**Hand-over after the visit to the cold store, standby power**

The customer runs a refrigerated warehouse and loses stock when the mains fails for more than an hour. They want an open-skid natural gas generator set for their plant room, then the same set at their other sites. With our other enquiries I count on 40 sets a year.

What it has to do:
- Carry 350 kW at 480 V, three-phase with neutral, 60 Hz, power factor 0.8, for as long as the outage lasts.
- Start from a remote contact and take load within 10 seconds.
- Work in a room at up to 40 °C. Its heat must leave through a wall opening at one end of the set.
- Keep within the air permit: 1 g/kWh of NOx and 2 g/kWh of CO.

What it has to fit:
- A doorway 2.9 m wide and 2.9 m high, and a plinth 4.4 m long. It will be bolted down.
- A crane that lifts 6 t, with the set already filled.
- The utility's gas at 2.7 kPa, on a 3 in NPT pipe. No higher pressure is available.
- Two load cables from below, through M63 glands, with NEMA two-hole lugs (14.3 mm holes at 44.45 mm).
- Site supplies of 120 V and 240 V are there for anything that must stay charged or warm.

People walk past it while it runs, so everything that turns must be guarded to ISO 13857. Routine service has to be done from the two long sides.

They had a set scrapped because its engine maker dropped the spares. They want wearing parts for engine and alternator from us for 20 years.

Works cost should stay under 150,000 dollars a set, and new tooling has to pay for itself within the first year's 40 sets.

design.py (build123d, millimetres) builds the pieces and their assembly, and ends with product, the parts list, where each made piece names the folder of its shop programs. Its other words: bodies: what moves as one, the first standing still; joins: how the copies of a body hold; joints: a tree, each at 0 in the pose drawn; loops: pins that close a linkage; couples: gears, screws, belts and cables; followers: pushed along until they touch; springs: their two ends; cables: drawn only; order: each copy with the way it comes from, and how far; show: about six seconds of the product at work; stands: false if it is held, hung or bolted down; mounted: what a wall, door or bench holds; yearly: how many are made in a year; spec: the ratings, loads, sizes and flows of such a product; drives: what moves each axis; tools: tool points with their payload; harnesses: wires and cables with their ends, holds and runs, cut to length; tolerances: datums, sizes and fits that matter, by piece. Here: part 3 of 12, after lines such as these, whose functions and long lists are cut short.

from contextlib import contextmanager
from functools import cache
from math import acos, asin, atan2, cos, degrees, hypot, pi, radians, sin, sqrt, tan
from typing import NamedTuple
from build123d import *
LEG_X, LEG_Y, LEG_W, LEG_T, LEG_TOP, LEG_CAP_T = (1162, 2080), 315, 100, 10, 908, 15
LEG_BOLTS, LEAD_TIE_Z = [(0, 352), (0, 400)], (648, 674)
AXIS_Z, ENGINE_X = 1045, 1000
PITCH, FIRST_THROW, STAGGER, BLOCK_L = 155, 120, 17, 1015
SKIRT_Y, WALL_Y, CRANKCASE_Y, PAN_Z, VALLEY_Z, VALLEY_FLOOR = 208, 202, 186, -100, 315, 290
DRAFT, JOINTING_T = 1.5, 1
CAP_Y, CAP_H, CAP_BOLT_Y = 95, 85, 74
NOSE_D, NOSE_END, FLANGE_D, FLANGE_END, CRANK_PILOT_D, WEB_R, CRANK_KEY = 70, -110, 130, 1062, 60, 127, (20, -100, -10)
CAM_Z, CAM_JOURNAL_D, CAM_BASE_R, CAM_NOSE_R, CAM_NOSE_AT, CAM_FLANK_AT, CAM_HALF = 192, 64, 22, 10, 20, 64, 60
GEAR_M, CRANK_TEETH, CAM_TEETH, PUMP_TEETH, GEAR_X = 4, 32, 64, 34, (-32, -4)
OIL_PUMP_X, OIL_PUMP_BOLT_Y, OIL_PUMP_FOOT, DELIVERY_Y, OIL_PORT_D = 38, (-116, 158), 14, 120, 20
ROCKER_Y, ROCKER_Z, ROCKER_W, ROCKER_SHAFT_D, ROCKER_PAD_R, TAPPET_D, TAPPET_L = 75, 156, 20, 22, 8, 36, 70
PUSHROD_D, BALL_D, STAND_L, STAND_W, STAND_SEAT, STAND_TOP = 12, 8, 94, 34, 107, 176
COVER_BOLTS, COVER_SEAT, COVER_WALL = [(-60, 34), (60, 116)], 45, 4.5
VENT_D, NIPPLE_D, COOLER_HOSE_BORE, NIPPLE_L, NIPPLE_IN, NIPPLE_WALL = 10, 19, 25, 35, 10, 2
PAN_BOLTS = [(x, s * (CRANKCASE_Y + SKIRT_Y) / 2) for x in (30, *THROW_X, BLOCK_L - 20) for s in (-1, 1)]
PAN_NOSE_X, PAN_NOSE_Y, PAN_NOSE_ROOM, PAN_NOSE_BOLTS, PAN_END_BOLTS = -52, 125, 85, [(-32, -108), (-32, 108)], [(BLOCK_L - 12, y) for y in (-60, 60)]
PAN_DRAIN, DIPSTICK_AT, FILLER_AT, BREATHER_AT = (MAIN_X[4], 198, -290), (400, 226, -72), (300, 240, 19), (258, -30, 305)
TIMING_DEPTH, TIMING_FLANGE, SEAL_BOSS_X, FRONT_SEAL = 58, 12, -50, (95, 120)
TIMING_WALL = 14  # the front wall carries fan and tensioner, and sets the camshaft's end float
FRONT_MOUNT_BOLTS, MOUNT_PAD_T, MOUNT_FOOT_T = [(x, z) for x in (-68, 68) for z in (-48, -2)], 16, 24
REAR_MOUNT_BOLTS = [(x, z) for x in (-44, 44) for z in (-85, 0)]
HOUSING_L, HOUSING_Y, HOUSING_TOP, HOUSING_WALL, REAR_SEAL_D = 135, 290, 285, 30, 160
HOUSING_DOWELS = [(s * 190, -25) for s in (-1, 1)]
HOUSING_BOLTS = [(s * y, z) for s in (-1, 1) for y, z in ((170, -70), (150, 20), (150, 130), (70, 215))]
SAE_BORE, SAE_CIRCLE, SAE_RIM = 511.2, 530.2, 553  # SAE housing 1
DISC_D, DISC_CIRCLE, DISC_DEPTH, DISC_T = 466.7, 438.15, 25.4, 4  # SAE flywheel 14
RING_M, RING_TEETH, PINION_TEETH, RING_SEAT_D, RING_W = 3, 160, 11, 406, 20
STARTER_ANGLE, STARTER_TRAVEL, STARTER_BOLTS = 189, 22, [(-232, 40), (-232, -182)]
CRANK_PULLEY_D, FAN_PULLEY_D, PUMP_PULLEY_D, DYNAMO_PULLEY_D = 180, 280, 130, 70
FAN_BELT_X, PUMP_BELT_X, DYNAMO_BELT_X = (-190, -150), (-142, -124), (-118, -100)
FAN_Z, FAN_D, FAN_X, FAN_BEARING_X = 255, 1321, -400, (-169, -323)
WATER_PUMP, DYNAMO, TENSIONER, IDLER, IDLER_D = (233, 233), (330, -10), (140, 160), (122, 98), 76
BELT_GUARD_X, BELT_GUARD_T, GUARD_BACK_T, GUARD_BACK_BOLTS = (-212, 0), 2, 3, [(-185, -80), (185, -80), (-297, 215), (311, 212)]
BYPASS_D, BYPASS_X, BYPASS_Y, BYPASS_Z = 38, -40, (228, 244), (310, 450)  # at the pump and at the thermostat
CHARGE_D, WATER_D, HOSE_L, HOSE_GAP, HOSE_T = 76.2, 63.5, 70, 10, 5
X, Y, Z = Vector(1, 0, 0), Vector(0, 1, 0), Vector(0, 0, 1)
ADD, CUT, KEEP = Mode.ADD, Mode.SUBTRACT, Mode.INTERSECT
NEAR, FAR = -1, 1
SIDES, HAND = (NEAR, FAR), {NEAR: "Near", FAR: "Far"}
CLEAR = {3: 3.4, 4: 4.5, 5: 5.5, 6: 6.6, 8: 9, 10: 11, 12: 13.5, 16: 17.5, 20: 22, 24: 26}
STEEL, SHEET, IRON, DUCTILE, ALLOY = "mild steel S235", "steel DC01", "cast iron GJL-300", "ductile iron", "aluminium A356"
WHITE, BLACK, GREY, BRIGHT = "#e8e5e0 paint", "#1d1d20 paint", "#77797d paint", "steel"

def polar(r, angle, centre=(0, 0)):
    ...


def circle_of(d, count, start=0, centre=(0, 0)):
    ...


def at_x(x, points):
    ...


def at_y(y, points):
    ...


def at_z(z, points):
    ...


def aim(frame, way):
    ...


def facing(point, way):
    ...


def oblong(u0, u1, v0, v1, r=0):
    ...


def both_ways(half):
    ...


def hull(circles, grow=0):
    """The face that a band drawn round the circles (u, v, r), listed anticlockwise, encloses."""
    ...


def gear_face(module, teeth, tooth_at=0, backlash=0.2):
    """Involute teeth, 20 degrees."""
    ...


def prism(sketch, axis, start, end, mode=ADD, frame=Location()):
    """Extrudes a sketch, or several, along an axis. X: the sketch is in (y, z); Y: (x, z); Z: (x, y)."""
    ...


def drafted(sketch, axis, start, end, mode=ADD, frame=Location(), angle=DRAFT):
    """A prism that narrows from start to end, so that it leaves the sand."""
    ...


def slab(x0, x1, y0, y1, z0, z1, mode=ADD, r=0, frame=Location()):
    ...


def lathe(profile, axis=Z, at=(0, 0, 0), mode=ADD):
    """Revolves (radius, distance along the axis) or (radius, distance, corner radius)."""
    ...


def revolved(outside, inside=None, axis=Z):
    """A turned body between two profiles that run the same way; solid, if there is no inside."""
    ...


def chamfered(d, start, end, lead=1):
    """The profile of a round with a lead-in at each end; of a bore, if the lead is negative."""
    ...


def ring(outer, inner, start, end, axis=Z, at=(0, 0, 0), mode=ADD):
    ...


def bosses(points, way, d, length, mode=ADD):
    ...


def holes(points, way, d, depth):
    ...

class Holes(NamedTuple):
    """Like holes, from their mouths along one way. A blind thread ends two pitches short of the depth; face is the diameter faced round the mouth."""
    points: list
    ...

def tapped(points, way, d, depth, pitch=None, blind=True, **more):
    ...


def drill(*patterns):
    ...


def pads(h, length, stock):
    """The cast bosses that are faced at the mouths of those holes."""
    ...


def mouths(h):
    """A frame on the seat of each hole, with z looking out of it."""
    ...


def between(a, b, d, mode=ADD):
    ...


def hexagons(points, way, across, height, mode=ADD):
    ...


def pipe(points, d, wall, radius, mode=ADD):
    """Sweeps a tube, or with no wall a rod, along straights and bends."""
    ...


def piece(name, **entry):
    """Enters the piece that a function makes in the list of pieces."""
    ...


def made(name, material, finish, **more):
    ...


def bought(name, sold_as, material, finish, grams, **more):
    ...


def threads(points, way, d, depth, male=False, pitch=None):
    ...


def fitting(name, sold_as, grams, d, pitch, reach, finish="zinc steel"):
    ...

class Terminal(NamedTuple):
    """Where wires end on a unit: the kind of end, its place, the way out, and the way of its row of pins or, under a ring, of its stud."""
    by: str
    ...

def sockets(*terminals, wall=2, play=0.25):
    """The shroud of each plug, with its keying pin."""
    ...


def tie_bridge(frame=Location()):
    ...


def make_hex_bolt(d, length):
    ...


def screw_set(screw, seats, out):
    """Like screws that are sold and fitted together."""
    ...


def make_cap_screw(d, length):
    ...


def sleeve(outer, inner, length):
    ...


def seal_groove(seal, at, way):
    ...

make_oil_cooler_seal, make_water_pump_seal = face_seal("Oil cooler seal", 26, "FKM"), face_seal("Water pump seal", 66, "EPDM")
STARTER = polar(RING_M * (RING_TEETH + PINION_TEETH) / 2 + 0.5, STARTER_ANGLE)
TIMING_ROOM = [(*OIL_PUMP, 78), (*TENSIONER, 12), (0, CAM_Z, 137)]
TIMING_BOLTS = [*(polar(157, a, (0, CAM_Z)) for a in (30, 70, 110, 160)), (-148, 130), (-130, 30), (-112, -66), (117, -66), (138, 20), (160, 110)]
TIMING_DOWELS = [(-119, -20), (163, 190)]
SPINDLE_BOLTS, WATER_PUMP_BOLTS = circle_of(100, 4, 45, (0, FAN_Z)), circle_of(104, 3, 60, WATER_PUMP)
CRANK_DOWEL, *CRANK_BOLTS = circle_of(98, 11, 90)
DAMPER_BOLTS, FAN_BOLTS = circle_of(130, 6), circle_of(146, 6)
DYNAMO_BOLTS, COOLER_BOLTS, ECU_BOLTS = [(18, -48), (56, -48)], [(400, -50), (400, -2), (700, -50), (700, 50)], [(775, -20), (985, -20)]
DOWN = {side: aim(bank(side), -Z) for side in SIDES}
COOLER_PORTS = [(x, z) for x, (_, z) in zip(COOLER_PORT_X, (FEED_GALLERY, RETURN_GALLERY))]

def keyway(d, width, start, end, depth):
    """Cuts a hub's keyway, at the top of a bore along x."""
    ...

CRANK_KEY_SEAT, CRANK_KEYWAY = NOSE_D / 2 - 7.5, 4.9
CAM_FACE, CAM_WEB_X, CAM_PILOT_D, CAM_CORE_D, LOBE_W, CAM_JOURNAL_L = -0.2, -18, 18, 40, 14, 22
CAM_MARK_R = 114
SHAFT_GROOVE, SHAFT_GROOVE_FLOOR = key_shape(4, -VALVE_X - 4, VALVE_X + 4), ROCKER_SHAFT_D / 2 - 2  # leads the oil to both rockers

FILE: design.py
SHAFT_HOLE, ROCKER_JOURNAL_D = Holes([(0, 0, ROCKER_SHAFT_D / 2)], -Z, CLEAR[10], ROCKER_SHAFT_D), ROCKER_SHAFT_D - 0.04


@made("Rocker shaft", "case-hardening steel 16MnCr5", BRIGHT)
def make_rocker_shaft():
    with BuildPart() as p:
        revolved(chamfered(ROCKER_JOURNAL_D, -STAND_L / 2, STAND_L / 2), axis=X)
        prism(SHAFT_GROOVE, Z, SHAFT_GROOVE_FLOOR, ROCKER_SHAFT_D, CUT)
        drill(SHAFT_HOLE)
    return p.part


COVER_W, COVER_Y, COVER_H, COVER_CORNER, COVER_EDGE_R, COVER_STOCK, COVER_ROOF = 148, (-58, 164), 116, 24, 16, 3, 89
# Each facet: a point on it, its bearing from x, and how far it leans in. The other side has their mirror images.
COVER_BASE = (((COVER_W / 2, 0, 0), 0, 2), ((0, COVER_Y[0], 0), -90, 2), ((0, COVER_Y[1], 0), 90, 2),  # skirt
              ((COVER_W / 2, COVER_Y[0] + COVER_CORNER, 0), -45, 2), ((COVER_W / 2, COVER_Y[1] - COVER_CORNER, 0), 45, 12),  # corners
              ((73, 0, 28), 0, 21), ((73, -32, 22), -45, 30), ((0, -57, 24), -90, 42), ((0, 0, COVER_ROOF), 90, 90), ((0, COVER_Y[1] - 2, 55), 90, 16))  # shoulders, roof and back
COVER_CAP = (((70, 0, 20), 0, 5), ((0, -54, 20), -90, 4), ((70, -30, 20), -45, 5), ((70, 58, 20), 45, 12), ((0, 84, 60), 90, 25),  # eight sides
             ((0, -50, 60), -90, 54), ((58, 0, 80), -28, 42), ((0, 44, COVER_H), 90, 68), ((56, 40, 94), 30, 48))  # crown and its bevels
COVER_HOLES = Holes(at_z(0, COVER_BOLTS), Z, CLEAR[8], COVER_SEAT)
COVER_NICHES = [[(x, y, 11), (1.5 * x, y, 11.5)] for x, y in COVER_BOLTS]


@bought("Cover screw pair", "pair of rocker cover screws ISO 4762 M8 x 60, 8.8", "steel", "zinc steel", 58, threads=threads(at_z(0, COVER_BOLTS), -Z, 8, 60 - COVER_SEAT, True))
def make_cover_screw_pair():
    return screw_set(make_cap_screw(8, 60), at_z(COVER_SEAT, COVER_BOLTS), Z)


def cover_rim(inset=0):
    (a, b), half, cut = COVER_Y, COVER_W / 2 - inset, COVER_CORNER - inset * (2 - sqrt(2))
    return [(*q, COVER_EDGE_R - inset) for q in both_ways([(half - cut, a + inset), (half, a + inset + cut), (half, b - inset - cut), (half - cut, b - inset)])]


def faceted(facets, wall, foot):
    """What lies so far inside those facets, with round edges, from that height up."""
    with BuildPart() as p:
        slab(-COVER_W, COVER_W, -2 * COVER_W, 2 * COVER_W, foot - COVER_EDGE_R, 2 * COVER_H)
        for (x, y, z), bearing, lean in facets:
            for s in SIDES if x else (FAR,):
                u, v = polar(cos(radians(lean)), bearing)
                split(bisect_by=Plane((s * x, y, z), z_dir=(s * u, v, sin(radians(lean)))).offset(-COVER_EDGE_R), keep=Keep.BOTTOM)
        offset(amount=COVER_EDGE_R - wall)
        split(bisect_by=Plane.XY.offset(foot))
    return p.part


@cache
def cover_body(wall):
    """A domed cap over the valves, on a low base that takes the pushrods' ends."""
    with BuildPart() as p:
        add(faceted(COVER_BASE, wall, -COVER_STOCK))
        add(faceted(COVER_CAP, wall, 16))
    return p.part


@cache
def cover_outside():
    with BuildPart() as p:
        add(cover_body(0))
        for at in at_z(0, COVER_BOLTS):
            lathe([(0, 0), (12, 0), (10.5, COVER_SEAT + 1.5), (0, COVER_SEAT + 1.5)], at=at)
    return p.part


@cache
def cover_room():
    with BuildPart() as p:
        add(cover_body(COVER_WALL))
        for x, y in COVER_BOLTS:
            drafted(hull([(x, y, 17), (1.5 * x, y, 18)]), Z, COVER_H, -4, CUT)
    return p.part


@made("Rocker cover", ALLOY, WHITE)
def make_rocker_cover():
    with BuildPart() as p:
        add(cover_outside())
        add(cover_room(), mode=CUT)
        split(bisect_by=Plane.XY)
        prism([hull(niche) for niche in COVER_NICHES], Z, COVER_SEAT, COVER_H, CUT)
        drill(COVER_HOLES)
    return p.part


JOINTING, JOINTING_LOOK = "vulcanised fibre", "#4f6b58 plastic"


@made("Rocker cover gasket", JOINTING, JOINTING_LOOK)
def make_rocker_cover_gasket():
    with BuildPart() as p:
        for wall, mode in ((0, ADD), (6, CUT)):
            prism(cover_rim(wall), Z, 0, JOINTING_T, mode)
        prism([oblong(x - 12, x + 12, y - 12, y + 12, 6) for x, y in COVER_BOLTS], Z, 0, JOINTING_T)
        drill(COVER_HOLES)
    return p.part


@bought("Spark plug", "industrial spark plug M14 x 1.25, 19 reach", "steel and alumina", BRIGHT, 55, threads=threads([(0, 0, 0)], -Z, 14, 19, True, 1.25))
def make_spark_plug():
    with BuildPart() as p:
        lathe([(0, -19), (7, -19), (7, 0), (10, 0), (10, 8), (5.5, 8), (5.5, 55), (0, 55)])
        hexagons([(0, 0, 8)], Z, 16, 9)
    return p.part


COIL_TOP, COIL_SOCKET = 122, Terminal("Superseal 2", (29, 0, 111), X, Y)


@bought("Ignition coil", "pencil ignition coil 24 V with plug boot", "PBT-GF30", WHITE, 220)
def make_ignition_coil():
    with BuildPart() as p:
        lathe([(5.48, 22), (11, 22), (11, 100), (15, 100), (15, COIL_TOP, 4), (0, COIL_TOP), (0, 55), (5.48, 55)])
        sockets(COIL_SOCKET)
        tie_bridge(Pos(0, 0, COIL_TOP))
    return p.part


# ---------------------------------------------------------------- engine: sump, ends and mounts
PAN_SIDE = [(6, 0), (6, -118, 10), (100, -124, 30), (205, -322, 25), (765, -322, 60), (990, -145, 40), (990, 0)]
PAN_FLOOR_Y, PAN_WALL, PAN_FLUTE_R = 180, 8, 30
PAN_FLANGE, GEAR_ROOM, PUMP_ROOM_X, PUMP_ROOM_Y = 14, -36, -7, 110
PAN_SCREWS = Holes(at_z(-PAN_FLANGE, PAN_BOLTS + PAN_NOSE_BOLTS + PAN_END_BOLTS), Z, CLEAR[8], PAN_FLANGE, counterbore=(18, 2))  # all from below, so that the pan drops off the finished set
DRAIN_PORT, DIPSTICK_PORT = tapped([PAN_DRAIN], -Y, 22, 30, 1.5, False, face=44), tapped([DIPSTICK_AT], DOWN[FAR], 16, 17, 1.5, face=34)
PAN_HOLES = [PAN_SCREWS, DRAIN_PORT, DIPSTICK_PORT, Holes(DIPSTICK_PORT.points, DOWN[FAR], 8, 66)]


@cache
def pan_casting(stock=0):
    """Its sides are flush with the block, and a flute runs up to each screw."""
    flutes = [(x, y + (CRANKCASE_Y + PAN_FLUTE_R - abs(y)) * y / abs(y)) for x, y in PAN_BOLTS]
    with BuildPart() as room:
        prism([(14, 10), (14, -110, 4), (105, -116, 38), (210, -314, 17), (762, -314, 52), (982, -141, 32), (982, 10)], Y, -SKIRT_Y, SKIRT_Y)
        prism(both_ways([(CRANKCASE_Y, 10), (CRANKCASE_Y, -PAN_FLANGE), (SKIRT_Y - PAN_WALL - 2, -2 * PAN_FLANGE, 6), (PAN_FLOOR_Y - PAN_WALL, -314.5, 22)]), X, 0, BLOCK_L, KEEP)
        holes(at_z(10, flutes), -Z, 2 * (PAN_FLUTE_R + PAN_WALL), 330)
        prism(both_ways([(PAN_NOSE_ROOM, 10), (PAN_NOSE_ROOM, -109, 40)]), X, GEAR_ROOM, 20)
        prism([(0, 10), (0, -109, 30), (PUMP_ROOM_Y, -109, 30), (PUMP_ROOM_Y, 10)], X, PUMP_ROOM_X, 20)
    with BuildPart() as p:
        prism(PAN_SIDE, Y, -SKIRT_Y, SKIRT_Y)
        prism(both_ways([(SKIRT_Y - 1, 0), (SKIRT_Y - 1, -PAN_FLANGE), (PAN_FLOOR_Y, -322.5, 30)]), X, 0, BLOCK_L, KEEP)
        holes(at_z(0, flutes), -Z, 2 * PAN_FLUTE_R, 330)
        slab(0, BLOCK_L - 1.5, -SKIRT_Y, SKIRT_Y, -PAN_FLANGE, stock)
        slab(PAN_NOSE_X, 20, -PAN_NOSE_Y, PAN_NOSE_Y, -PAN_FLANGE, stock, r=12)  # the nose takes the oil pump's gear, and closes the timing cover from below
        prism(both_ways([(PAN_NOSE_ROOM + 8, 0), (PAN_NOSE_ROOM + 8, -117, 48)]), X, GEAR_ROOM - 8, 20)
        prism([(-8, 0), (-8, -117, 38), (PUMP_ROOM_Y + 8, -117, 38), (PUMP_ROOM_Y + 8, 0)], X, PUMP_ROOM_X - 8, 20)
        pads(DRAIN_PORT, 30, stock)
        pads(DIPSTICK_PORT, 62, stock)
        add(room.part, mode=CUT)
    return p.part


@made("Oil pan", ALLOY, WHITE)
def make_oil_pan():
    with BuildPart() as p:
        add(pan_casting())
        drill(*PAN_HOLES)
    return p.part


@made("Pan gasket", JOINTING, JOINTING_LOOK)
def make_pan_gasket():
    with BuildPart() as p:
        slab(0, BLOCK_L, -SKIRT_Y, SKIRT_Y, 0, JOINTING_T, r=3)
        slab(PAN_NOSE_X, 20, -PAN_NOSE_Y, PAN_NOSE_Y, 0, JOINTING_T, r=12)
        slab(14, BLOCK_L - 33, -CRANKCASE_Y, CRANKCASE_Y, 0, JOINTING_T, CUT, 6)
        slab(GEAR_ROOM, 30, -PAN_NOSE_ROOM, PAN_NOSE_ROOM, 0, JOINTING_T, CUT, 6)
        slab(PUMP_ROOM_X, 30, 0, PUMP_ROOM_Y, 0, JOINTING_T, CUT, 3)
        holes(at_z(0, PAN_BOLTS + PAN_NOSE_BOLTS + PAN_END_BOLTS), Z, CLEAR[8], JOINTING_T)
    return p.part


PAN_SEATS = [seat.position for seat in mouths(PAN_SCREWS)]


@bought("Sump screw set", "set of twenty hexagon screws ISO 4017 M8 x 25, 8.8", "steel", "zinc steel", 280, threads=threads(PAN_SEATS, Z, 8, 25, True))
def make_sump_screw_set():
    return screw_set(make_hex_bolt(8, 25), PAN_SEATS, -Z)


@fitting("Dipstick", "oil dipstick with screw-in guide tube M16 x 1.5", 190, 16, 1.5, 11)
def make_dipstick():
    with BuildPart() as p:
        revolved([(2, -230), (2, -11), (8, -11), (8, 0), (6, 8), (6, 135), (13, 140, 3), (13, 155, 4)])
        hexagons([(0, 0, 0)], Z, 22, 8)
    return p.part


@fitting("Oil filler cap", "oil filler plug M36 x 2 with sealing ring", 290, 36, 2, 16, BLACK)
def make_oil_filler_cap():
    with BuildPart() as p:
        revolved([(18, -16), (18, 0), (24, 0), (24, 5)])
        hexagons([(0, 0, 5)], Z, 32, 12)
    return p.part


BREATHER_STUB = Rot(0, 0, -25) * facing((55, 0, 90), X)


@fitting("Breather", "crankcase breather with oil separator, M22 x 1.5, outlet 19", 620, 22, 1.5, 12, WHITE)
def make_breather():
    with BuildPart() as p:
        revolved([(11, -12), (11, 10), (28, 14, 4), (28, 110, 8)])
        hexagons([(0, 0, 0)], Z, 30, 12)
        between((0, 0, 90), BREATHER_STUB.position, NIPPLE_D)
        lathe([(0, -12), (8, -12), (8, 14), (25, 18), (25, 106, 6), (0, 106)], mode=CUT)
        between((0, 0, 90), BREATHER_STUB.position, NIPPLE_D - 4, CUT)
    return p.part


UNION_L = 24


@fitting("Oil union", "straight male stud coupling ISO 8434-1, M12 x 1.5, tube 8", 35, 12, 1.5, 12)
def make_oil_union():
    with BuildPart() as p:
        ring(12, 0, -12, UNION_L)
        hexagons([(0, 0, 0), (0, 0, 9)], Z, 17, 7)
        holes([(0, 0, -12)], Z, 6, UNION_L + 12)
    return p.part


@fitting("Coolant union", "straight male stud coupling ISO 8434-1, M12 x 1.5, tube 8, with EPDM seal", 35, 12, 1.5, 12)
def make_coolant_union():
    return make_oil_union()


ELBOW_TAIL = facing((58, 0, 32), X)


@fitting("Hose elbow", "adjustable elbow hose tail M33 x 2 for 25 bore", 330, 33, 2, 14, WHITE)
def make_hose_elbow():
    with BuildPart() as p:
        way = [(0, 0, -14), (0, 0, 32), ELBOW_TAIL.position]
        ring(33, 0, -14, 0)
        hexagons([(0, 0, 0)], Z, 41, 9)
        pipe(way, 25, 0, 20)
        pipe(way, 20, 0, 20, CUT)
    return p.part


@bought("Oil drain valve", "oil drain ball valve M22 x 1.5", "brass", "brass", 240, threads=threads([(0, 0, 0)], -Z, 22, 14, True, 1.5))
def make_oil_drain_valve():
    with BuildPart() as p:
        lathe([(0, -14), (11, -14), (11, 0), (8, 30), (8, 55), (0, 55)])
        hexagons([(0, 0, 0)], Z, 30, 34)
    return p.part


THRUST_POST_D, THRUST_POST_X, TIMING_FOOT_H, SPINDLE_SPIGOT = 16, CAM_WEB_X - 0.2, 18, (60, 5)
TIMING_SCREWS = Holes(at_x(-TIMING_FLANGE - 2, TIMING_BOLTS), X, CLEAR[8], TIMING_FLANGE + 2, counterbore=(18, 2))
CAM_SENSOR = polar(CAM_MARK_R, 35, (0, CAM_Z))
CAM_SENSOR_PORT = tapped([(-TIMING_DEPTH, *CAM_SENSOR)], X, 12, TIMING_DEPTH + GEAR_ROOM, 1, False)
TIMING_HOLES = [TIMING_SCREWS, *(tapped(at_x(-TIMING_DEPTH, points), X, d, TIMING_DEPTH + GEAR_ROOM, blind=False) for points, d in ((SPINDLE_BOLTS, 10), ([TENSIONER], 12))), CAM_SENSOR_PORT]
TIMING_DOWEL_HOLES = Holes(at_x(0, TIMING_DOWELS), -X, 12, TIMING_FLANGE + 2, reamed=True)
TIMING_FOOT_THREADS = tapped(at_z(PAN_Z, PAN_NOSE_BOLTS), Z, 8, TIMING_FOOT_H, blind=False)
SPINDLE_SEAT = Holes([(-TIMING_DEPTH, 0, FAN_Z)], X, SPINDLE_SPIGOT[0], SPINDLE_SPIGOT[1] + 1)
TIMING_PADS = [((0, FAN_Z), 134, -TIMING_DEPTH), (TENSIONER, 34, -TIMING_DEPTH), (CAM_SENSOR, 28, -TIMING_DEPTH), ((0, 0), FRONT_SEAL[1] + 24, SEAL_BOSS_X)]


@cache
def timing_cover_casting(stock=0):
    with BuildPart() as p:
        prism(hull(TIMING_ROOM, 8), X, GEAR_ROOM - TIMING_WALL, 0)
        fillet(p.faces().sort_by(Axis.X)[0].edges(), 6)
        prism(hull(TIMING_ROOM, 32), X, -TIMING_FLANGE - 2, stock)
        prism([(stock, -PAN_NOSE_Y), (stock, PAN_NOSE_Y), (PAN_NOSE_X, PAN_NOSE_Y, 12), (PAN_NOSE_X, -PAN_NOSE_Y, 12)], Z, PAN_Z - stock, PAN_Z + TIMING_FOOT_H)
        split(bisect_by=Plane.XY.offset(PAN_Z - stock))
        for centre, d, face in TIMING_PADS:
            ring(d, 0, face - stock, GEAR_ROOM + 2, X, (0, *centre))
        prism(hull(TIMING_ROOM), X, GEAR_ROOM, stock, CUT)
        ring(THRUST_POST_D, 0, GEAR_ROOM, THRUST_POST_X + stock, X, (0, 0, CAM_Z))  # takes the camshaft's thrust
        holes([(0, 0, 0)], -X, FRONT_SEAL[1] - 2 * stock, TIMING_DEPTH + stock)
    return p.part

@made("Timing cover", ALLOY, WHITE)
def make_timing_cover():
    with BuildPart() as p:
        add(timing_cover_casting())
        drill(*TIMING_HOLES, TIMING_DOWEL_HOLES, TIMING_FOOT_THREADS, SPINDLE_SEAT)
    return p.part


CAM_SENSOR_LEAD = Terminal("lead", (-TIMING_DEPTH - 18, CAM_SENSOR[0], CAM_SENSOR[1] + 9), Z)


@bought("Cam sensor", "Hall camshaft sensor M12 x 1, 5 V, with lead", "stainless steel", BRIGHT, 45, threads=threads([(0, 0, 0)], -Z, 12, 25, True, 1))
def make_cam_sensor():  # 1 mm from the cam gear's rim
    with BuildPart() as p:
        tip = 1 - TIMING_DEPTH - GEAR_X[0]
        lathe([(0, tip), (6, tip), (6, 0), (9, 0), (9, 26, 3), (0, 26)])
        hexagons([(0, 0, 0)], Z, 19, 7)
    return p.part


def lip_seal(shaft, outer):
    with BuildPart() as p:
        lathe([(outer / 2 + 0.02, 0), (outer / 2 + 0.02, 12), (outer / 2 - 3, 12), (outer / 2 - 3, 3), (shaft / 2 + 4, 3), (shaft / 2 + 3, 10), (shaft / 2, 10), (shaft / 2, 8), (shaft / 2 + 2, 0)])
    return p.part


@bought("Front crank seal", "radial shaft seal 95 x 120 x 12", "rubber FKM", "black rubber", 70)
def make_front_crank_seal():
    return lip_seal(*FRONT_SEAL)


@bought("Rear crank seal", "radial shaft seal 130 x 160 x 12", "rubber FKM", "black rubber", 110)
def make_rear_crank_seal():
    return lip_seal(FLANGE_D, REAR_SEAL_D)


RIB_PITCH, RIB_DEPTH, RIB_TIP, RIB_ANGLE, TRACK_RIM = 3.56, 3, 0.6, 40, 3  # ISO 9981, section PK


def rib_places(span):
    count = round((span[1] - span[0]) / RIB_PITCH)
    return [sum(span) / 2 + RIB_PITCH * (k - (count - 1) / 2) for k in range(count)]


def belt_track(d, span):
    """Cuts a ribbed belt's track between two rims."""
    r, half = d / 2, RIB_TIP / 2 + RIB_DEPTH * tan(radians(RIB_ANGLE / 2))
    ribs = [q for x in rib_places(span) for q in ((r, x - half), (r - RIB_DEPTH, x - RIB_TIP / 2), (r - RIB_DEPTH, x + RIB_TIP / 2), (r, x + half))]
    lathe([(r + 2 * TRACK_RIM, span[0] - 1), (r, span[0] - 1), *ribs, (r, span[1] + 1), (r + 2 * TRACK_RIM, span[1] + 1)], X, mode=CUT)


DAMPER_X, WASHER_X, PULLEY_FRONT, PULLEY_R, PULLEY_WASHER = -90, NOSE_END - 2, FAN_BELT_X[0] - 5, CRANK_PULLEY_D / 2 + TRACK_RIM, (100, CLEAR[24], 12)
PULLEY_OUTSIDE = [(FRONT_SEAL[0] / 2 - 1.5, GEAR_X[0]), (FRONT_SEAL[0] / 2, GEAR_X[0] - 3), (FRONT_SEAL[0] / 2, DAMPER_X), (PULLEY_R, DAMPER_X), (PULLEY_R, PULLEY_FRONT)]
PULLEY_INSIDE = [(NOSE_D / 2, GEAR_X[0]), (NOSE_D / 2, WASHER_X), (76, WASHER_X, 3), (76, PULLEY_FRONT)]
PULLEY_HOLES = tapped(at_x(DAMPER_X, DAMPER_BOLTS), -X, 10, DAMPER_X - WASHER_X, blind=False)
PULLEY_TRACKS = (FAN_BELT_X, PUMP_BELT_X, DYNAMO_BELT_X)


@made("Crank pulley", "ductile iron GJS-600", "blackened steel")
def make_crank_pulley():
    with BuildPart() as p:
        revolved(PULLEY_OUTSIDE, PULLEY_INSIDE, X)
        for span in PULLEY_TRACKS:
            belt_track(CRANK_PULLEY_D, span)
        keyway(NOSE_D, CRANK_KEY[0], WASHER_X, GEAR_X[0], CRANK_KEYWAY)
        drill(PULLEY_HOLES)
    return p.part


@made("Pulley washer", "steel C45", "blackened steel")
def make_pulley_washer():
    return sleeve(*PULLEY_WASHER)


@bought("Crank damper", "viscous torsional damper 280 x 32", "steel", BLACK, 11000)
def make_crank_damper():
    with BuildPart() as p:
        lathe([(49, 0), (140, 0, 3), (140, 32, 3), (82, 32), (82, 10), (47.55, 10), (47.55, 1.5)], X)
        holes(at_x(0, DAMPER_BOLTS), X, CLEAR[10], 10)
    return p.part


SAE_BOLTS, DISC_BOLTS = circle_of(SAE_CIRCLE, 12, 15), circle_of(DISC_CIRCLE, 8, 22.5)
RING_X = FLANGE_END - BLOCK_L
HOUSING_TIES = [((14, HOUSING_Y, 120), Y, Z), ((14, 160, HOUSING_TOP), Z, Y), ((14, -160, HOUSING_TOP), Z, Y), ((14, -HOUSING_Y, 120), -Y, Z)]  # place, way out, way of the bundle
SUMP_TIES, HOUSING_EARTH = tapped([(0, s * 130, -266) for s in SIDES], X, 8, 14), tapped([(0, 258, -135)], X, 10, 24)


@bought("Tie mount", "screw-in cable tie mount M8", "PA6", "white plastic", 4, threads=threads([(0, 0, 0)], -Z, 8, 7, True))
def make_tie_mount():
    with BuildPart() as p:
        tie_bridge()
        bosses([(0, 0, 0)], -Z, 8, 7)
    return p.part


SILL_L, SILL = 22, oblong(0.05 - CAP_Y, CAP_Y - 0.05, PAN_Z, PAN_Z + 26)  # fills the block's slot behind the last main cap, and carries the pan's gasket
HOUSING_INSIDE = [(REAR_SEAL_D / 2, -SILL_L), (REAR_SEAL_D / 2, HOUSING_WALL), (SAE_BORE / 2, HOUSING_WALL), (SAE_BORE / 2, HOUSING_L)]
STARTER_SEAT = Holes([(0, *STARTER)], X, 56, RING_X + RING_W + 6)
PICKUP_PORT = tapped([(RING_X + RING_W / 2, 0, HOUSING_TOP)], -Z, 16, 30, 1.5, False)
HOUSING_HOLES = [
    tapped(at_x(0, STARTER_BOLTS), X, 12, 24),
    SUMP_TIES,
    HOUSING_EARTH,
    Holes(at_x(0, HOUSING_BOLTS), X, CLEAR[12], HOUSING_WALL),
    Holes(at_x(0, HOUSING_DOWELS), X, 12, 14, reamed=True),
    tapped([(x - BLOCK_L, y, PAN_Z) for x, y in PAN_END_BOLTS], Z, 8, 18),
    tapped(at_x(HOUSING_L, SAE_BOLTS), -X, 10, 26),
    *(tapped([point], -way, 8, 14) for point, way, _ in HOUSING_TIES),
    *(tapped([(LEG_X[1] - ENGINE_X - BLOCK_L + x, s * HOUSING_Y, z) for x, z in (*REAR_MOUNT_BOLTS, *((x, z) for x in (-30, 30) for z in (75, 165)))], -s * Y, 12, 26) for s in SIDES),
    PICKUP_PORT,
]


@cache
def housing_casting(stock=0):
    with BuildPart() as p:
        prism(both_ways([(HOUSING_Y - 3, -280, 170), (HOUSING_Y - 3, 205, 20), (190, HOUSING_TOP - 3, 30)]), X, -stock, HOUSING_L - 12)
        ring(SAE_RIM, 0, 0, HOUSING_L + stock, X)
        prism(oblong(4, HOUSING_L - 13, -108, 190, 8), Y, -HOUSING_Y - stock, HOUSING_Y + stock)
        slab(4, 80, -174, 174, 200, HOUSING_TOP + stock, r=8)
        (y0, z0, _), (y1, z1, _) = SILL[::2]
        slab(-SILL_L - stock, 0, y0 - stock, y1 + stock, z0 - stock, z1 + stock)
        lathe([(0, -SILL_L - stock), *((r - stock, x + (stock if x > 0 else -stock)) for r, x in HOUSING_INSIDE), (0, HOUSING_L + stock)], X, mode=CUT)
        lathe(oblong(98, 240, 14, HOUSING_WALL + 20, 6), X, mode=CUT)
        bosses(at_x(10, HOUSING_BOLTS + STARTER_BOLTS[:1]), X, 34, HOUSING_WALL + stock - 10)
        prism([hull([(s * 232, 188, 24), (s * 176, 238, 22)]) for s in SIDES], X, -stock, HOUSING_L - 28, CUT)  # cores out the shoulders
    return p.part


@made("Flywheel housing", IRON, WHITE)
def make_flywheel_housing():
    with BuildPart() as p:
        add(housing_casting())
        drill(STARTER_SEAT, *HOUSING_HOLES)
    return p.part


WHEEL_FACE, WHEEL_WEB = HOUSING_L - DISC_DEPTH - RING_X, 25
WHEEL_OUTSIDE = [(RING_SEAT_D / 2 - 1, 0), (RING_SEAT_D / 2 + 0.02, 2), (RING_SEAT_D / 2 + 0.02, RING_W), (234, RING_W), (234, RING_W + 4), (246, RING_W + 4), (246, WHEEL_FACE + 8)]
WHEEL_INSIDE = [(CRANK_PILOT_D / 2 + 1.5, 0), (CRANK_PILOT_D / 2, 1.5), (CRANK_PILOT_D / 2, WHEEL_WEB), (108, WHEEL_WEB), (113, WHEEL_WEB + 4), (120, WHEEL_FACE), (DISC_D / 2, WHEEL_FACE), (DISC_D / 2, WHEEL_FACE + 8)]
RING_BOLTS = [polar(RING_SEAT_D / 2 + 15, degrees(atan2(z, y)) + 22.5) for y, z in DISC_BOLTS]
RING_HOLES = Holes(at_x(0, RING_BOLTS), X, CLEAR[10], RING_W, counterbore=(18, 10))
WHEEL_HOLES = [Holes(at_x(WHEEL_WEB, CRANK_BOLTS), -X, CLEAR[16], WHEEL_WEB), Holes([(WHEEL_WEB, *CRANK_DOWEL)], -X, 12, WHEEL_WEB, reamed=True),
               tapped(at_x(WHEEL_FACE, DISC_BOLTS), -X, 12, 29), tapped(at_x(RING_W, RING_BOLTS), X, 10, 27)]


@made("Flywheel", DUCTILE, "cast iron")
def make_flywheel():
    with BuildPart() as p:
        revolved(WHEEL_OUTSIDE, WHEEL_INSIDE, X)
        drill(*WHEEL_HOLES)
    return p.part


@bought("Flywheel bolt set", "set of ten flywheel bolts M16 x 1.5 x 55, 12.9, with thread-locking patch", "alloy steel", "blackened steel", 1200, threads=threads(at_x(0, CRANK_BOLTS), -X, 16, 55 - WHEEL_WEB, True, 1.5))
def make_flywheel_bolt_set():  # 130 kN each: the joint carries 7.6 kN m by friction
    return screw_set(make_cap_screw(16, 55), at_x(WHEEL_WEB, CRANK_BOLTS), X)


@bought("Ring gear screw set", "set of eight ring gear screws ISO 4762 M10 x 30, 12.9, with thread-locking patch", "alloy steel", "blackened steel", 225, threads=threads(at_x(RING_W, RING_BOLTS), X, 10, 20, True))
def make_ring_gear_screw_set():  # 40 kN each: they carry 8.4 kN m, and the fit only centres the ring
    return screw_set(make_cap_screw(10, 30), [seat.position for seat in mouths(RING_HOLES)], -X)


@made("Ring gear", "steel C45", BRIGHT)
def make_ring_gear():
    with BuildPart() as p:
        prism(gear_face(RING_M, RING_TEETH, STARTER_ANGLE + 180 / RING_TEETH), X, 0, RING_W)
        holes([(0, 0, 0)], X, RING_SEAT_D, RING_W)
        drill(RING_HOLES)
    return p.part


PICKUP_LEAD = Terminal("lead", (0, 0, 25), Z)


@bought("Speed pickup", "magnetic speed pickup M16 x 1.5", "stainless steel", BRIGHT, 90, threads=threads([(0, 0, 0)], -Z, 16, 41, True, 1.5))
def make_speed_pickup():  # 1 mm from the ring gear's teeth
    with BuildPart() as p:
        ring(16, 0, -41, 25)
        hexagons([(0, 0, 0)], Z, 24, 8)
    return p.part


STARTER_UNIT = "starter motor 24 V 7 kW with offset gearbox and solenoid actuator, 11 teeth, module 3"
PINION_X, CLUTCH_X, CLUTCH_D, PINION_HUB_D, STARTER_SHAFT_D, STARTER_SHAFT_X = (44, 66), 10, 40, 26, 16, (-30, 38)
STARTER_MOTOR, SOLENOID, SOLENOID_END = (-52, -82), (-56, 46), -255
STARTER_STUDS = [(SOLENOID_END, SOLENOID[0], SOLENOID[1] - 18), (-240, STARTER_MOTOR[0] - 20, STARTER_MOTOR[1])]
STARTER_TIE = Pos(-170, *STARTER_MOTOR) * Rot(45, 0, 0) * Pos(0, 0, 55.5)
START_TERMINAL = Terminal("ring M5", (SOLENOID_END, SOLENOID[0] - 22, SOLENOID[1] + 14), -Y, -X)


@bought("Starter", STARTER_UNIT, "steel and aluminium", WHITE, 13500)
def make_starter():
    with BuildPart() as p:
        ears = [(y - STARTER[0], z - STARTER[1]) for y, z in STARTER_BOLTS]
        nose, motor, solenoid = (0, 0, 28), (*STARTER_MOTOR, 62), (*SOLENOID, 43)
        for circles in ([(*ears[0], 16), solenoid, nose], [nose, solenoid, motor], [motor, (*ears[1], 16)]):
            prism(hull(circles), X, -14, 0)
        lathe([(0, -14), (60, -14), (60, -80), (56, -84), (56, -195), (59, -195), (59, -230, 12), (0, -230)], X, (0, *STARTER_MOTOR))
        bosses(STARTER_STUDS[1:], X, 26, 12)
        bosses(STARTER_STUDS[1:], -X, 12, 20)
        hexagons([Vector(STARTER_STUDS[1]) - X * 14], -X, 18, 6)
        tie_bridge(STARTER_TIE)
        prism(hull([(0, 0, 26), (*STARTER_MOTOR, 40)]), X, -44, -14)
        ring(55.9, 0, 0, 20, X)
        ring(CLUTCH_D, 0, CLUTCH_X - STARTER_TRAVEL, 20, X, mode=CUT)
        ring(STARTER_SHAFT_D, 0, STARTER_SHAFT_X[0], 20, X, mode=CUT)
        holes(at_x(0, ears), -X, CLEAR[12], 14)
    return p.part


@bought("Starter solenoid", STARTER_UNIT, "steel and copper", "#22302d paint", 3000, threads=threads(STARTER_STUDS[:1], -X, 12, 20, True))
def make_starter_solenoid():
    with BuildPart() as p:
        lathe([(0, -14), (36, -14), (36, -60), (42, -64), (42, -135), (38, -135), (38, -228), (42, -228), (42, SOLENOID_END, 6), (0, SOLENOID_END)], X, (0, *SOLENOID))
        bosses(STARTER_STUDS[:1], -X, 12, 20)
        bosses([START_TERMINAL.at], -X, 5, 10)
    return p.part


PANEL_FUSE, CHARGING_FUSE = (Terminal("ring M8", (-30, y, 0), -Z, -X) for y in (36, 68))


@bought("Main fuse block", "two-way terminal fuse block for an M12 stud, with cube fuses 30 A and 60 A, 58 V", "tinned copper and PPS", "black plastic", 160, threads=threads([(-8, 0, 0)], -X, 12, 11))
def make_main_fuse_block():  # its captive nut holds the battery's lug on the solenoid
    with BuildPart() as p:
        prism(hull([(0, 0, 12), (CHARGING_FUSE.at[1], 0, 12)]), X, -11, -8)
        hexagons([(-11, 0, 0)], -X, 18, 8)
        holes([(0, 0, 0)], -X, 12, 20)
        for x, y, _ in (PANEL_FUSE.at, CHARGING_FUSE.at):
            prism(oblong(y - 11, y + 11, -11, 11, 3), X, x, -11)
            bosses([(x, y, 0)], -X, 8, 14)
    return p.part


@bought("Starter shaft", STARTER_UNIT, "steel", BRIGHT, 105)
def make_starter_shaft():  # the gearbox's output, whose splines turn the pinion
    with BuildPart() as p:
        ring(STARTER_SHAFT_D - 0.06, 0, *STARTER_SHAFT_X, X)
    return p.part


@bought("Starter clutch", STARTER_UNIT, "steel", BRIGHT, 190)
def make_starter_clutch():  # the solenoid's fork throws it; it freewheels when the engine fires
    with BuildPart() as p:
        ring(CLUTCH_D - 0.06, PINION_HUB_D, CLUTCH_X, PINION_X[0] - 0.1, X)
    return p.part


@bought("Starter pinion", STARTER_UNIT, "steel", BRIGHT, 200)
def make_starter_pinion():
    with BuildPart() as p:
        prism(gear_face(RING_M, PINION_TEETH, STARTER_ANGLE + 180, 0.4), X, *PINION_X)
        ring(PINION_HUB_D - 0.06, 0, CLUTCH_X + 2, PINION_X[0], X)
        ring(STARTER_SHAFT_D, 0, CLUTCH_X, PINION_X[1] - 4, X, mode=CUT)
    return p.part


SOLE, TOE = LEG_TOP - AXIS_Z, LEG_Y + 112
INSTEP = SOLE + MOUNT_FOOT_T


class Mount(NamedTuple):
    """A pad on the engine's side, a foot on the pedestal, and the arm between them with the core that hollows it."""
    wall: float
    bolts: list
    pad: tuple
    arm: list
    arm_w: float
    core: list = None

    def holes(self):
        return Holes(at_y(self.wall, self.bolts), Y, CLEAR[12], MOUNT_PAD_T), tapped(at_z(SOLE, LEG_BOLTS), Z, 16, MOUNT_FOOT_T + 4, blind=not self.core)

    def seat(self):
        """From this far out, the pad's back is faced for the bolts."""
        return self.bolts[-1][0] - 12


FRONT_MOUNT = Mount(SKIRT_Y, FRONT_MOUNT_BOLTS, (170, -68, 72),
                    [(LEG_Y + 4, SOLE + 8), (TOE - 4, SOLE + 8), (TOE - 4, INSTEP + 4, 10), (300, 118, 15), (258, 118, 10), (SKIRT_Y + 8, 66), (SKIRT_Y + 8, -60), (262, -60, 20)], 68,
                    [(TOE + 45, INSTEP, 4), (TOE + 45, -30, 4), (364, -30, 10), (292, 104, 8), (264, 104, 8), (232, 64, 8), (232, -76, 4), (180, -76, 4), (180, INSTEP, 4)])
REAR_MOUNT = Mount(HOUSING_Y, REAR_MOUNT_BOLTS, (114, -105, 20), [(LEG_Y + 4, SOLE + 8), (TOE - 4, SOLE + 8), (TOE - 4, INSTEP + 4, 6), (HOUSING_Y + 8, -20), (HOUSING_Y + 8, -100)], 58)


def mount_core(m):
    with BuildPart() as p:
        for s in SIDES:
            drafted(m.core, X, 0, s * (m.arm_w / 2 - 14))
        fillet([e for e in p.edges() if abs(e.center().X) > m.arm_w / 2 - 15], 3)
    return p.part


def mount_casting(m):
    with BuildPart() as p:
        width, low, top = m.pad
        for s in SIDES:
            drafted(oblong(m.wall - 5, m.wall + MOUNT_PAD_T + 4, low, top, 4), X, 0, s * width / 2)
            drafted(oblong(LEG_Y, TOE, SOLE - 4, INSTEP - 1, 4), X, 0, s * 52)
            drafted(m.arm, X, 0, s * m.arm_w / 2)
        fillet([e for e in p.edges() if abs(abs(e.center().X) - m.arm_w / 2) < 0.01 and e.is_interior], 2.5)
    return p.part


def engine_mount(m):
    with BuildPart() as p:
        add(mount_casting(m))
        if m.core:
            add(mount_core(m), mode=CUT)
        slab(-m.pad[0], m.pad[0], m.wall, TOE + 10, SOLE, 200, KEEP)
        prism([oblong(s * m.seat(), s * m.pad[0], m.wall + MOUNT_PAD_T, m.wall + MOUNT_PAD_T + 6) for s in SIDES], Z, SOLE, 200, CUT)
        drill(*m.holes())
    return p.part


@made("Front mount", DUCTILE, WHITE)
def make_front_mount():
    return engine_mount(FRONT_MOUNT)


@made("Rear mount", DUCTILE, WHITE)
def make_rear_mount():
    return engine_mount(REAR_MOUNT)


# ---------------------------------------------------------------- engine: fan drive and accessories
FAN_BEARING_W, SPINDLE_FLANGE = 23, 12
FAN_HUB_SEAT_D, SPINDLE_SEAT_D = 89.97, 39.98  # 90 N7 and 40 g6: the outer rings turn under the belt's pull and are pressed in, the inner ones slide on and are clamped
BEARING_SPACER, SPINDLE_WASHER = (50, 42, FAN_BEARING_X[0] - FAN_BEARING_X[1] - FAN_BEARING_W), (54, CLEAR[16], 6)
SPINDLE_SHOULDER, SPINDLE_END = FAN_BEARING_X[0] + FAN_BEARING_W, FAN_BEARING_X[1] + 1
SPINDLE_HOLES = Holes([(-TIMING_DEPTH, y, z - FAN_Z) for y, z in SPINDLE_BOLTS], -X, CLEAR[10], SPINDLE_FLANGE)
SPINDLE_THREAD = tapped([(SPINDLE_END, 0, 0)], X, 16, 36)


def spindle_profile(stock=0):
    seat, back, spigot = SPINDLE_SEAT_D / 2 + stock, -TIMING_DEPTH - SPINDLE_FLANGE, SPINDLE_SPIGOT[0] / 2 - 0.02
    return [(seat - stock - 1, SPINDLE_END), (seat, SPINDLE_END + 2 + 2 * stock), (seat, SPINDLE_SHOULDER), (26, SPINDLE_SHOULDER), (26, back, 8), (65, back), (65, -TIMING_DEPTH),
            (spigot, -TIMING_DEPTH), (spigot, SPINDLE_SPIGOT[1] - TIMING_DEPTH - 1), (spigot - 1, SPINDLE_SPIGOT[1] - TIMING_DEPTH)]


@made("Fan spindle", "ductile iron GJS-600", "blackened steel")
def make_fan_spindle():
    with BuildPart() as p:
        revolved(spindle_profile(), axis=X)
        drill(SPINDLE_HOLES, SPINDLE_THREAD)
    return p.part


FAN_HUB_HOLES, FAN_HUB_R = tapped(at_x(FAN_X, FAN_BOLTS), X, 10, 18, blind=False), FAN_PULLEY_D / 2 + TRACK_RIM
FAN_PILOT_D, FAN_PILOT_X = 110, FAN_X - 6


def fan_hub_seats(stock=0):
    """The bores for the front and the rear bearing, each from its mouth inward."""
    (rear, front), seat = FAN_BEARING_X, FAN_HUB_SEAT_D / 2 - stock
    return ([(46 - stock, FAN_PILOT_X - stock), (46 - stock, front - 2), (seat, front), (seat, front + FAN_BEARING_W - stock), (39, front + FAN_BEARING_W - stock)],
            [(seat, SPINDLE_SHOULDER + stock), (seat, rear + stock), (39, rear + stock)])


def fan_hub_casting(stock=0):
    with BuildPart() as p:
        (front, rear), edge, web = fan_hub_seats(stock), FAN_BELT_X[0] - 5, SPINDLE_SHOULDER - 16
        lathe([*front, *rear[::-1], (FAN_HUB_R + stock, SPINDLE_SHOULDER + stock), (FAN_HUB_R + stock, edge), (126, edge, 3), (126, web, 6), (58, web, 10), (58, FAN_X + 18, 8), (86, FAN_X + 18), (86, FAN_X - stock),
               (FAN_PILOT_D / 2 - 0.025 + stock, FAN_X - stock), (FAN_PILOT_D / 2 - 0.025 + stock, FAN_PILOT_X - stock)], X)
    return p.part


@made("Fan hub", DUCTILE, BLACK)
def make_fan_hub():
    with BuildPart() as p:
        add(fan_hub_casting())
        belt_track(FAN_PULLEY_D, FAN_BELT_X)
        drill(FAN_HUB_HOLES)
    return p.part


def bearing_ring(outer, inner):
    with BuildPart() as p:
        lathe(oblong(inner / 2, outer / 2, 0, FAN_BEARING_W, 1.5))
    return p.part


@piece("Fan bearing inner", bought="BEARING 6308")
def make_fan_bearing_inner():
    return bearing_ring(56, 40)


@piece("Fan bearing outer", bought="BEARING 6308")
def make_fan_bearing_outer():
    return bearing_ring(90, 56.6)


@made("Bearing spacer", STEEL, BRIGHT)
def make_bearing_spacer():
    return sleeve(*BEARING_SPACER)


@made("Spindle washer", STEEL, "zinc steel")
def make_spindle_washer():
    return sleeve(*SPINDLE_WASHER)


@bought("Fan", "pusher fan 1321 mm, 8 blades, 18 kW at 1160 rpm", "PA6-GF30 on a steel hub", "#c4c7cf plastic", 21000)
def make_fan():
    """It turns with the crank, right-handed about x, and blows toward the radiator."""
    with BuildPart() as p:
        camber = Face(Wire([Edge.make_three_point_arc((50, -108), (12, 4), (-50, 108)), Edge.make_three_point_arc((-50, 108), (3, 0), (50, -108))]))
        for k in range(8):
            blade = Rot(25 + 45 * k, 0, 0)
            prism(camber, Z, 215, FAN_D / 2, frame=blade)
            slab(-10, 14, -28, 28, 150, 250, frame=blade)
        ring(FAN_D, 0, -60, 60, X, mode=KEEP)
        ring(400, FAN_PILOT_D, -8, 0, X)
        holes(at_x(0, FAN_BOLTS), -X, CLEAR[10], 8)
    return p.part


def belt(span, *wheels):
    with BuildPart() as p:
        wheels = [(0, 0, CRANK_PULLEY_D / 2), *((*centre, d / 2) for centre, d in wheels)]
        prism(hull(wheels, 5), X, *span)
        prism(hull(wheels), X, *span, CUT)
    return p.part


@bought("Fan belt", "ribbed belt 11PK1260", "rubber EPDM", "black rubber", 280)
def make_fan_belt():
    return belt(FAN_BELT_X, (IDLER, IDLER_D), ((0, FAN_Z), FAN_PULLEY_D))


@bought("Pump belt", "elastic ribbed belt 5PK1110, fitted without a tensioner", "rubber EPDM", "black rubber", 115)
def make_pump_belt():
    return belt(PUMP_BELT_X, (WATER_PUMP, PUMP_PULLEY_D))


@bought("Charging belt", "elastic ribbed belt 5PK1030, fitted without a tensioner", "rubber EPDM", "black rubber", 105)
def make_charging_belt():
    return belt(DYNAMO_BELT_X, (DYNAMO, DYNAMO_PULLEY_D))


TENSIONER_UNIT, TENSIONER_SEAT, TENSIONER_ARM = "automatic belt tensioner 60 Nm with idler 76 x 44", -128, -142


@bought("Belt tensioner", TENSIONER_UNIT, "aluminium", "aluminium", 1300)
def make_belt_tensioner():
    with BuildPart() as p:
        idler = (IDLER[0] - TENSIONER[0], IDLER[1] - TENSIONER[1])
        revolved([(17, -TIMING_DEPTH), (17, -TIMING_DEPTH - 4), (35, -TIMING_DEPTH - 8, 3), (35, TENSIONER_ARM + 16)], axis=X)
        prism(hull([(0, 0, 35), (*idler, 18)]), X, TENSIONER_ARM, TENSIONER_ARM + 16)
        drill(Holes([(TENSIONER_ARM, 0, 0)], X, CLEAR[12], 90, counterbore=(30, TENSIONER_SEAT - TENSIONER_ARM)), Holes([(TENSIONER_ARM, *idler)], X, 17, 14))
    return p.part


@bought("Belt idler", TENSIONER_UNIT, "steel", "blackened steel", 800)
def make_belt_idler():
    with BuildPart() as p:
        a, b = FAN_BELT_X[0] - 2, FAN_BELT_X[1] + 2
        revolved([(30, a + 30), (30, a), (IDLER_D / 2, a), (IDLER_D / 2, b), (8.47, b), (8.47, TENSIONER_ARM + 13.8)], axis=X)
    return p.part


def small_pulley(d, span, shaft_end):
    with BuildPart() as p:
        a, b = span
        lathe([(0, a - 3), (d / 2 + 3, a - 3), (d / 2 + 3, a - 1), (d / 2, a - 1), (d / 2, b + 1), (d / 2 + 3, b + 1), (d / 2 + 3, b + 3), (9.97, b + 3), (9.97, shaft_end), (0, shaft_end)], X)
    return p.part


WATER_PUMP_UNIT, DYNAMO_UNIT = "centrifugal coolant pump 660 L/min with pulley and bypass inlet", "charging alternator 28 V 45 A with pulley and foot"
PUMP_INLET = (-52, 135)  # the end of its stub, from the pump's flange
BYPASS_ENDS = [facing((BYPASS_X, y, z), way) for y, z, way in zip(BYPASS_Y, BYPASS_Z, (Z, -Z))]
BEAD_H, BEAD_L = 1.5, 5


def hose_bead(mouth, way, mode=ADD, d=CHARGE_D):
    """The bead at the mouth of a stub or pipe, which keeps the hose on against the pressure."""
    ring(d + 2 * BEAD_H, d - 2, -BEAD_L, 0, way, mouth, mode)


def hose_stub(mouth, d, length, depth):
    """A beaded stub that ends in that frame, bored so deep."""
    bosses([mouth.position], aim(mouth, -Z), d, length)
    hose_bead(mouth.position, aim(mouth, Z), d=d)
    holes([mouth.position], aim(mouth, -Z), d - 6, depth)


@bought("Water pump", WATER_PUMP_UNIT, "cast iron", WHITE, 4000)
def make_water_pump():
    with BuildPart() as p:
        lathe([(0, 0), (63, 0), (63, -12), (40, -12), (40, -92, 10), (24, -100), (24, PUMP_BELT_X[1] + 3.2), (0, PUMP_BELT_X[1] + 3.2)], X)
        bosses([(PUMP_INLET[0], 0, 0)], Y, WATER_D, PUMP_INLET[1])
        hose_bead((*PUMP_INLET, 0), Y, d=WATER_D)
        hose_stub(Pos(0, *WATER_PUMP).inverse() * BYPASS_ENDS[0], BYPASS_D, 60, 70)
        holes([(PUMP_INLET[0], 0, 0)], Y, WATER_D - 10, PUMP_INLET[1])
        seal_groove(make_water_pump_seal, (0, 0, 0), -X)
        holes([(0, 0, 0)], -X, 56, 82)
        holes([(-88, 0, 0)], -X, 20, 50)
        holes([(0, y - WATER_PUMP[0], z - WATER_PUMP[1]) for y, z in WATER_PUMP_BOLTS], -X, CLEAR[10], 12)
    return p.part


@bought("Water pump pulley", WATER_PUMP_UNIT, "steel", BLACK, 2000)
def make_water_pump_pulley():
    return small_pulley(PUMP_PULLEY_D, PUMP_BELT_X, -88.2)


DYNAMO_STUDS = [Terminal("ring M8", (60, 38, z), Y, X) for z in (20, -20)]


@bought("Charging alternator", DYNAMO_UNIT, "aluminium", "aluminium", 7000)
def make_charging_alternator():
    with BuildPart() as p:
        wall = SKIRT_Y - DYNAMO[0]
        lathe([(0, 60), (70, 60, 15), (70, -80, 20), (22, -86), (22, DYNAMO_BELT_X[1] + 3.2), (0, DYNAMO_BELT_X[1] + 3.2)], X)
        slab(4, 70, wall, wall + 12, -54, -4)
        slab(30, 44, wall, -40, -50, -8)
        bosses([stud.at for stud in DYNAMO_STUDS], X, 8, 14)
        holes([(-40, 0, 0)], -X, 20, 60)
        holes([(x, wall, z - DYNAMO[1]) for x, z in DYNAMO_BOLTS], Y, CLEAR[10], 12)
    return p.part


@bought("Charging pulley", DYNAMO_UNIT, "steel", "zinc steel", 800)
def make_charging_pulley():
    return small_pulley(DYNAMO_PULLEY_D, DYNAMO_BELT_X, -40.2)


OIL_FILTERS, COOLER_TOP = [(480, 95), (620, 95)], 70
OIL_SENDER, COOLER_INLET, COOLER_OUTLET = (550, 95, COOLER_TOP), facing((710, 75, 12), X), facing((390, 128, 25), -X)


@bought("Oil cooler", "water-cooled plate oil cooler 40 kW with twin filter head and coolant stubs 25", "aluminium", WHITE, 9000, threads=threads(at_z(-20, OIL_FILTERS), -Z, 30, 18, True, 2) + threads([OIL_SENDER], -Z, 12, 14, pitch=1.5))
def make_oil_cooler():
    with BuildPart() as p:
        prism(oblong(382, 718, -72, 76, 12), Y, 0, 12)
        slab(420, 680, 10, 152, -20, COOLER_TOP, r=8)
        bosses(at_z(-20, OIL_FILTERS), -Z, 30, 18)
        holes(at_y(0, COOLER_BOLTS), Y, CLEAR[10], 12)
        holes([OIL_SENDER], -Z, 12, 14)
        holes([OIL_SENDER], -Z, 5, 30)
        pipe([(x, y, z) for (x, z), ys in zip(COOLER_PORTS, ((0, 95), (95, 0))) for y in ys], OIL_PORT_D, 0, 20, CUT)
        for port in at_y(0, COOLER_PORTS):
            seal_groove(make_oil_cooler_seal, port, Y)
        for mouth in (COOLER_INLET, COOLER_OUTLET):
            hose_stub(mouth, COOLER_HOSE_BORE, 32, 30)
        pipe([COOLER_INLET.position, COOLER_INLET.position - X * 60, (590, 128, 25), COOLER_OUTLET.position], 18, 0, 20, CUT)
    return p.part


@bought("Oil filter", "spin-on oil filter 108 x 230, M30 x 2", "steel", WHITE, 1400, threads=threads([(0, 0, 0)], -Z, 30, 20, pitch=2))
def make_oil_filter():
    with BuildPart() as p:
        lathe([(15, 0), (54, 0), (54, -230, 16), (0, -230), (0, -20), (15, -20)])
    return p.part


SENDER_LEAD = Terminal("lead", (0, 0, 35), Z)


@bought("Sender", "oil pressure or coolant temperature sender M12 x 1.5", "brass", "brass", 60, threads=threads([(0, 0, 0)], -Z, 12, 10, True, 1.5))
def make_sender():
    with BuildPart() as p:
        lathe([(0, -10), (6, -10), (6, 0), (9, 10), (9, 35), (0, 35)])
        hexagons([(0, 0, 0)], Z, 22, 10)
    return p.part


ECU_SOCKETS = {name: Terminal(f"Deutsch {pins}", (x, 54, z), Y, X) for name, pins, x, z in (
    ("ignition A", 12, 822, 38), ("ignition B", 12, 822, -2), ("sensors", 12, 822, -42), ("trunk", 12, 885, 38), ("bank A", 6, 885, -2), ("bank B", 6, 885, -42), ("mixture", 12, 935, -42))}


@bought("Engine controller", "gas engine control module 24 V: ignition, governor, mixture, J1939", "aluminium", "aluminium", 1600)
def make_engine_controller():
    with BuildPart() as p:
        prism(oblong(758, 1002, -72, 68, 10), Y, 0, 12)
        prism(oblong(795, 965, -66, 62, 8), Y, 12, 48)
        holes(at_y(0, ECU_BOLTS), Y, CLEAR[10], 12)
        sockets(*ECU_SOCKETS.values())
    return p.part


BELT_GUARD = [(-150, -385), (-350, 330), (-260, 425), (330, 425), (450, 300), (450, -150), (150, -385)]
BELT_GUARD_TIE, BELT_GUARD_TOP, COLD_STAY, GUARD_GROMMET = (-60, 110), BELT_GUARD[2][1] + BELT_GUARD_T, (-66, -200), (92, 394)
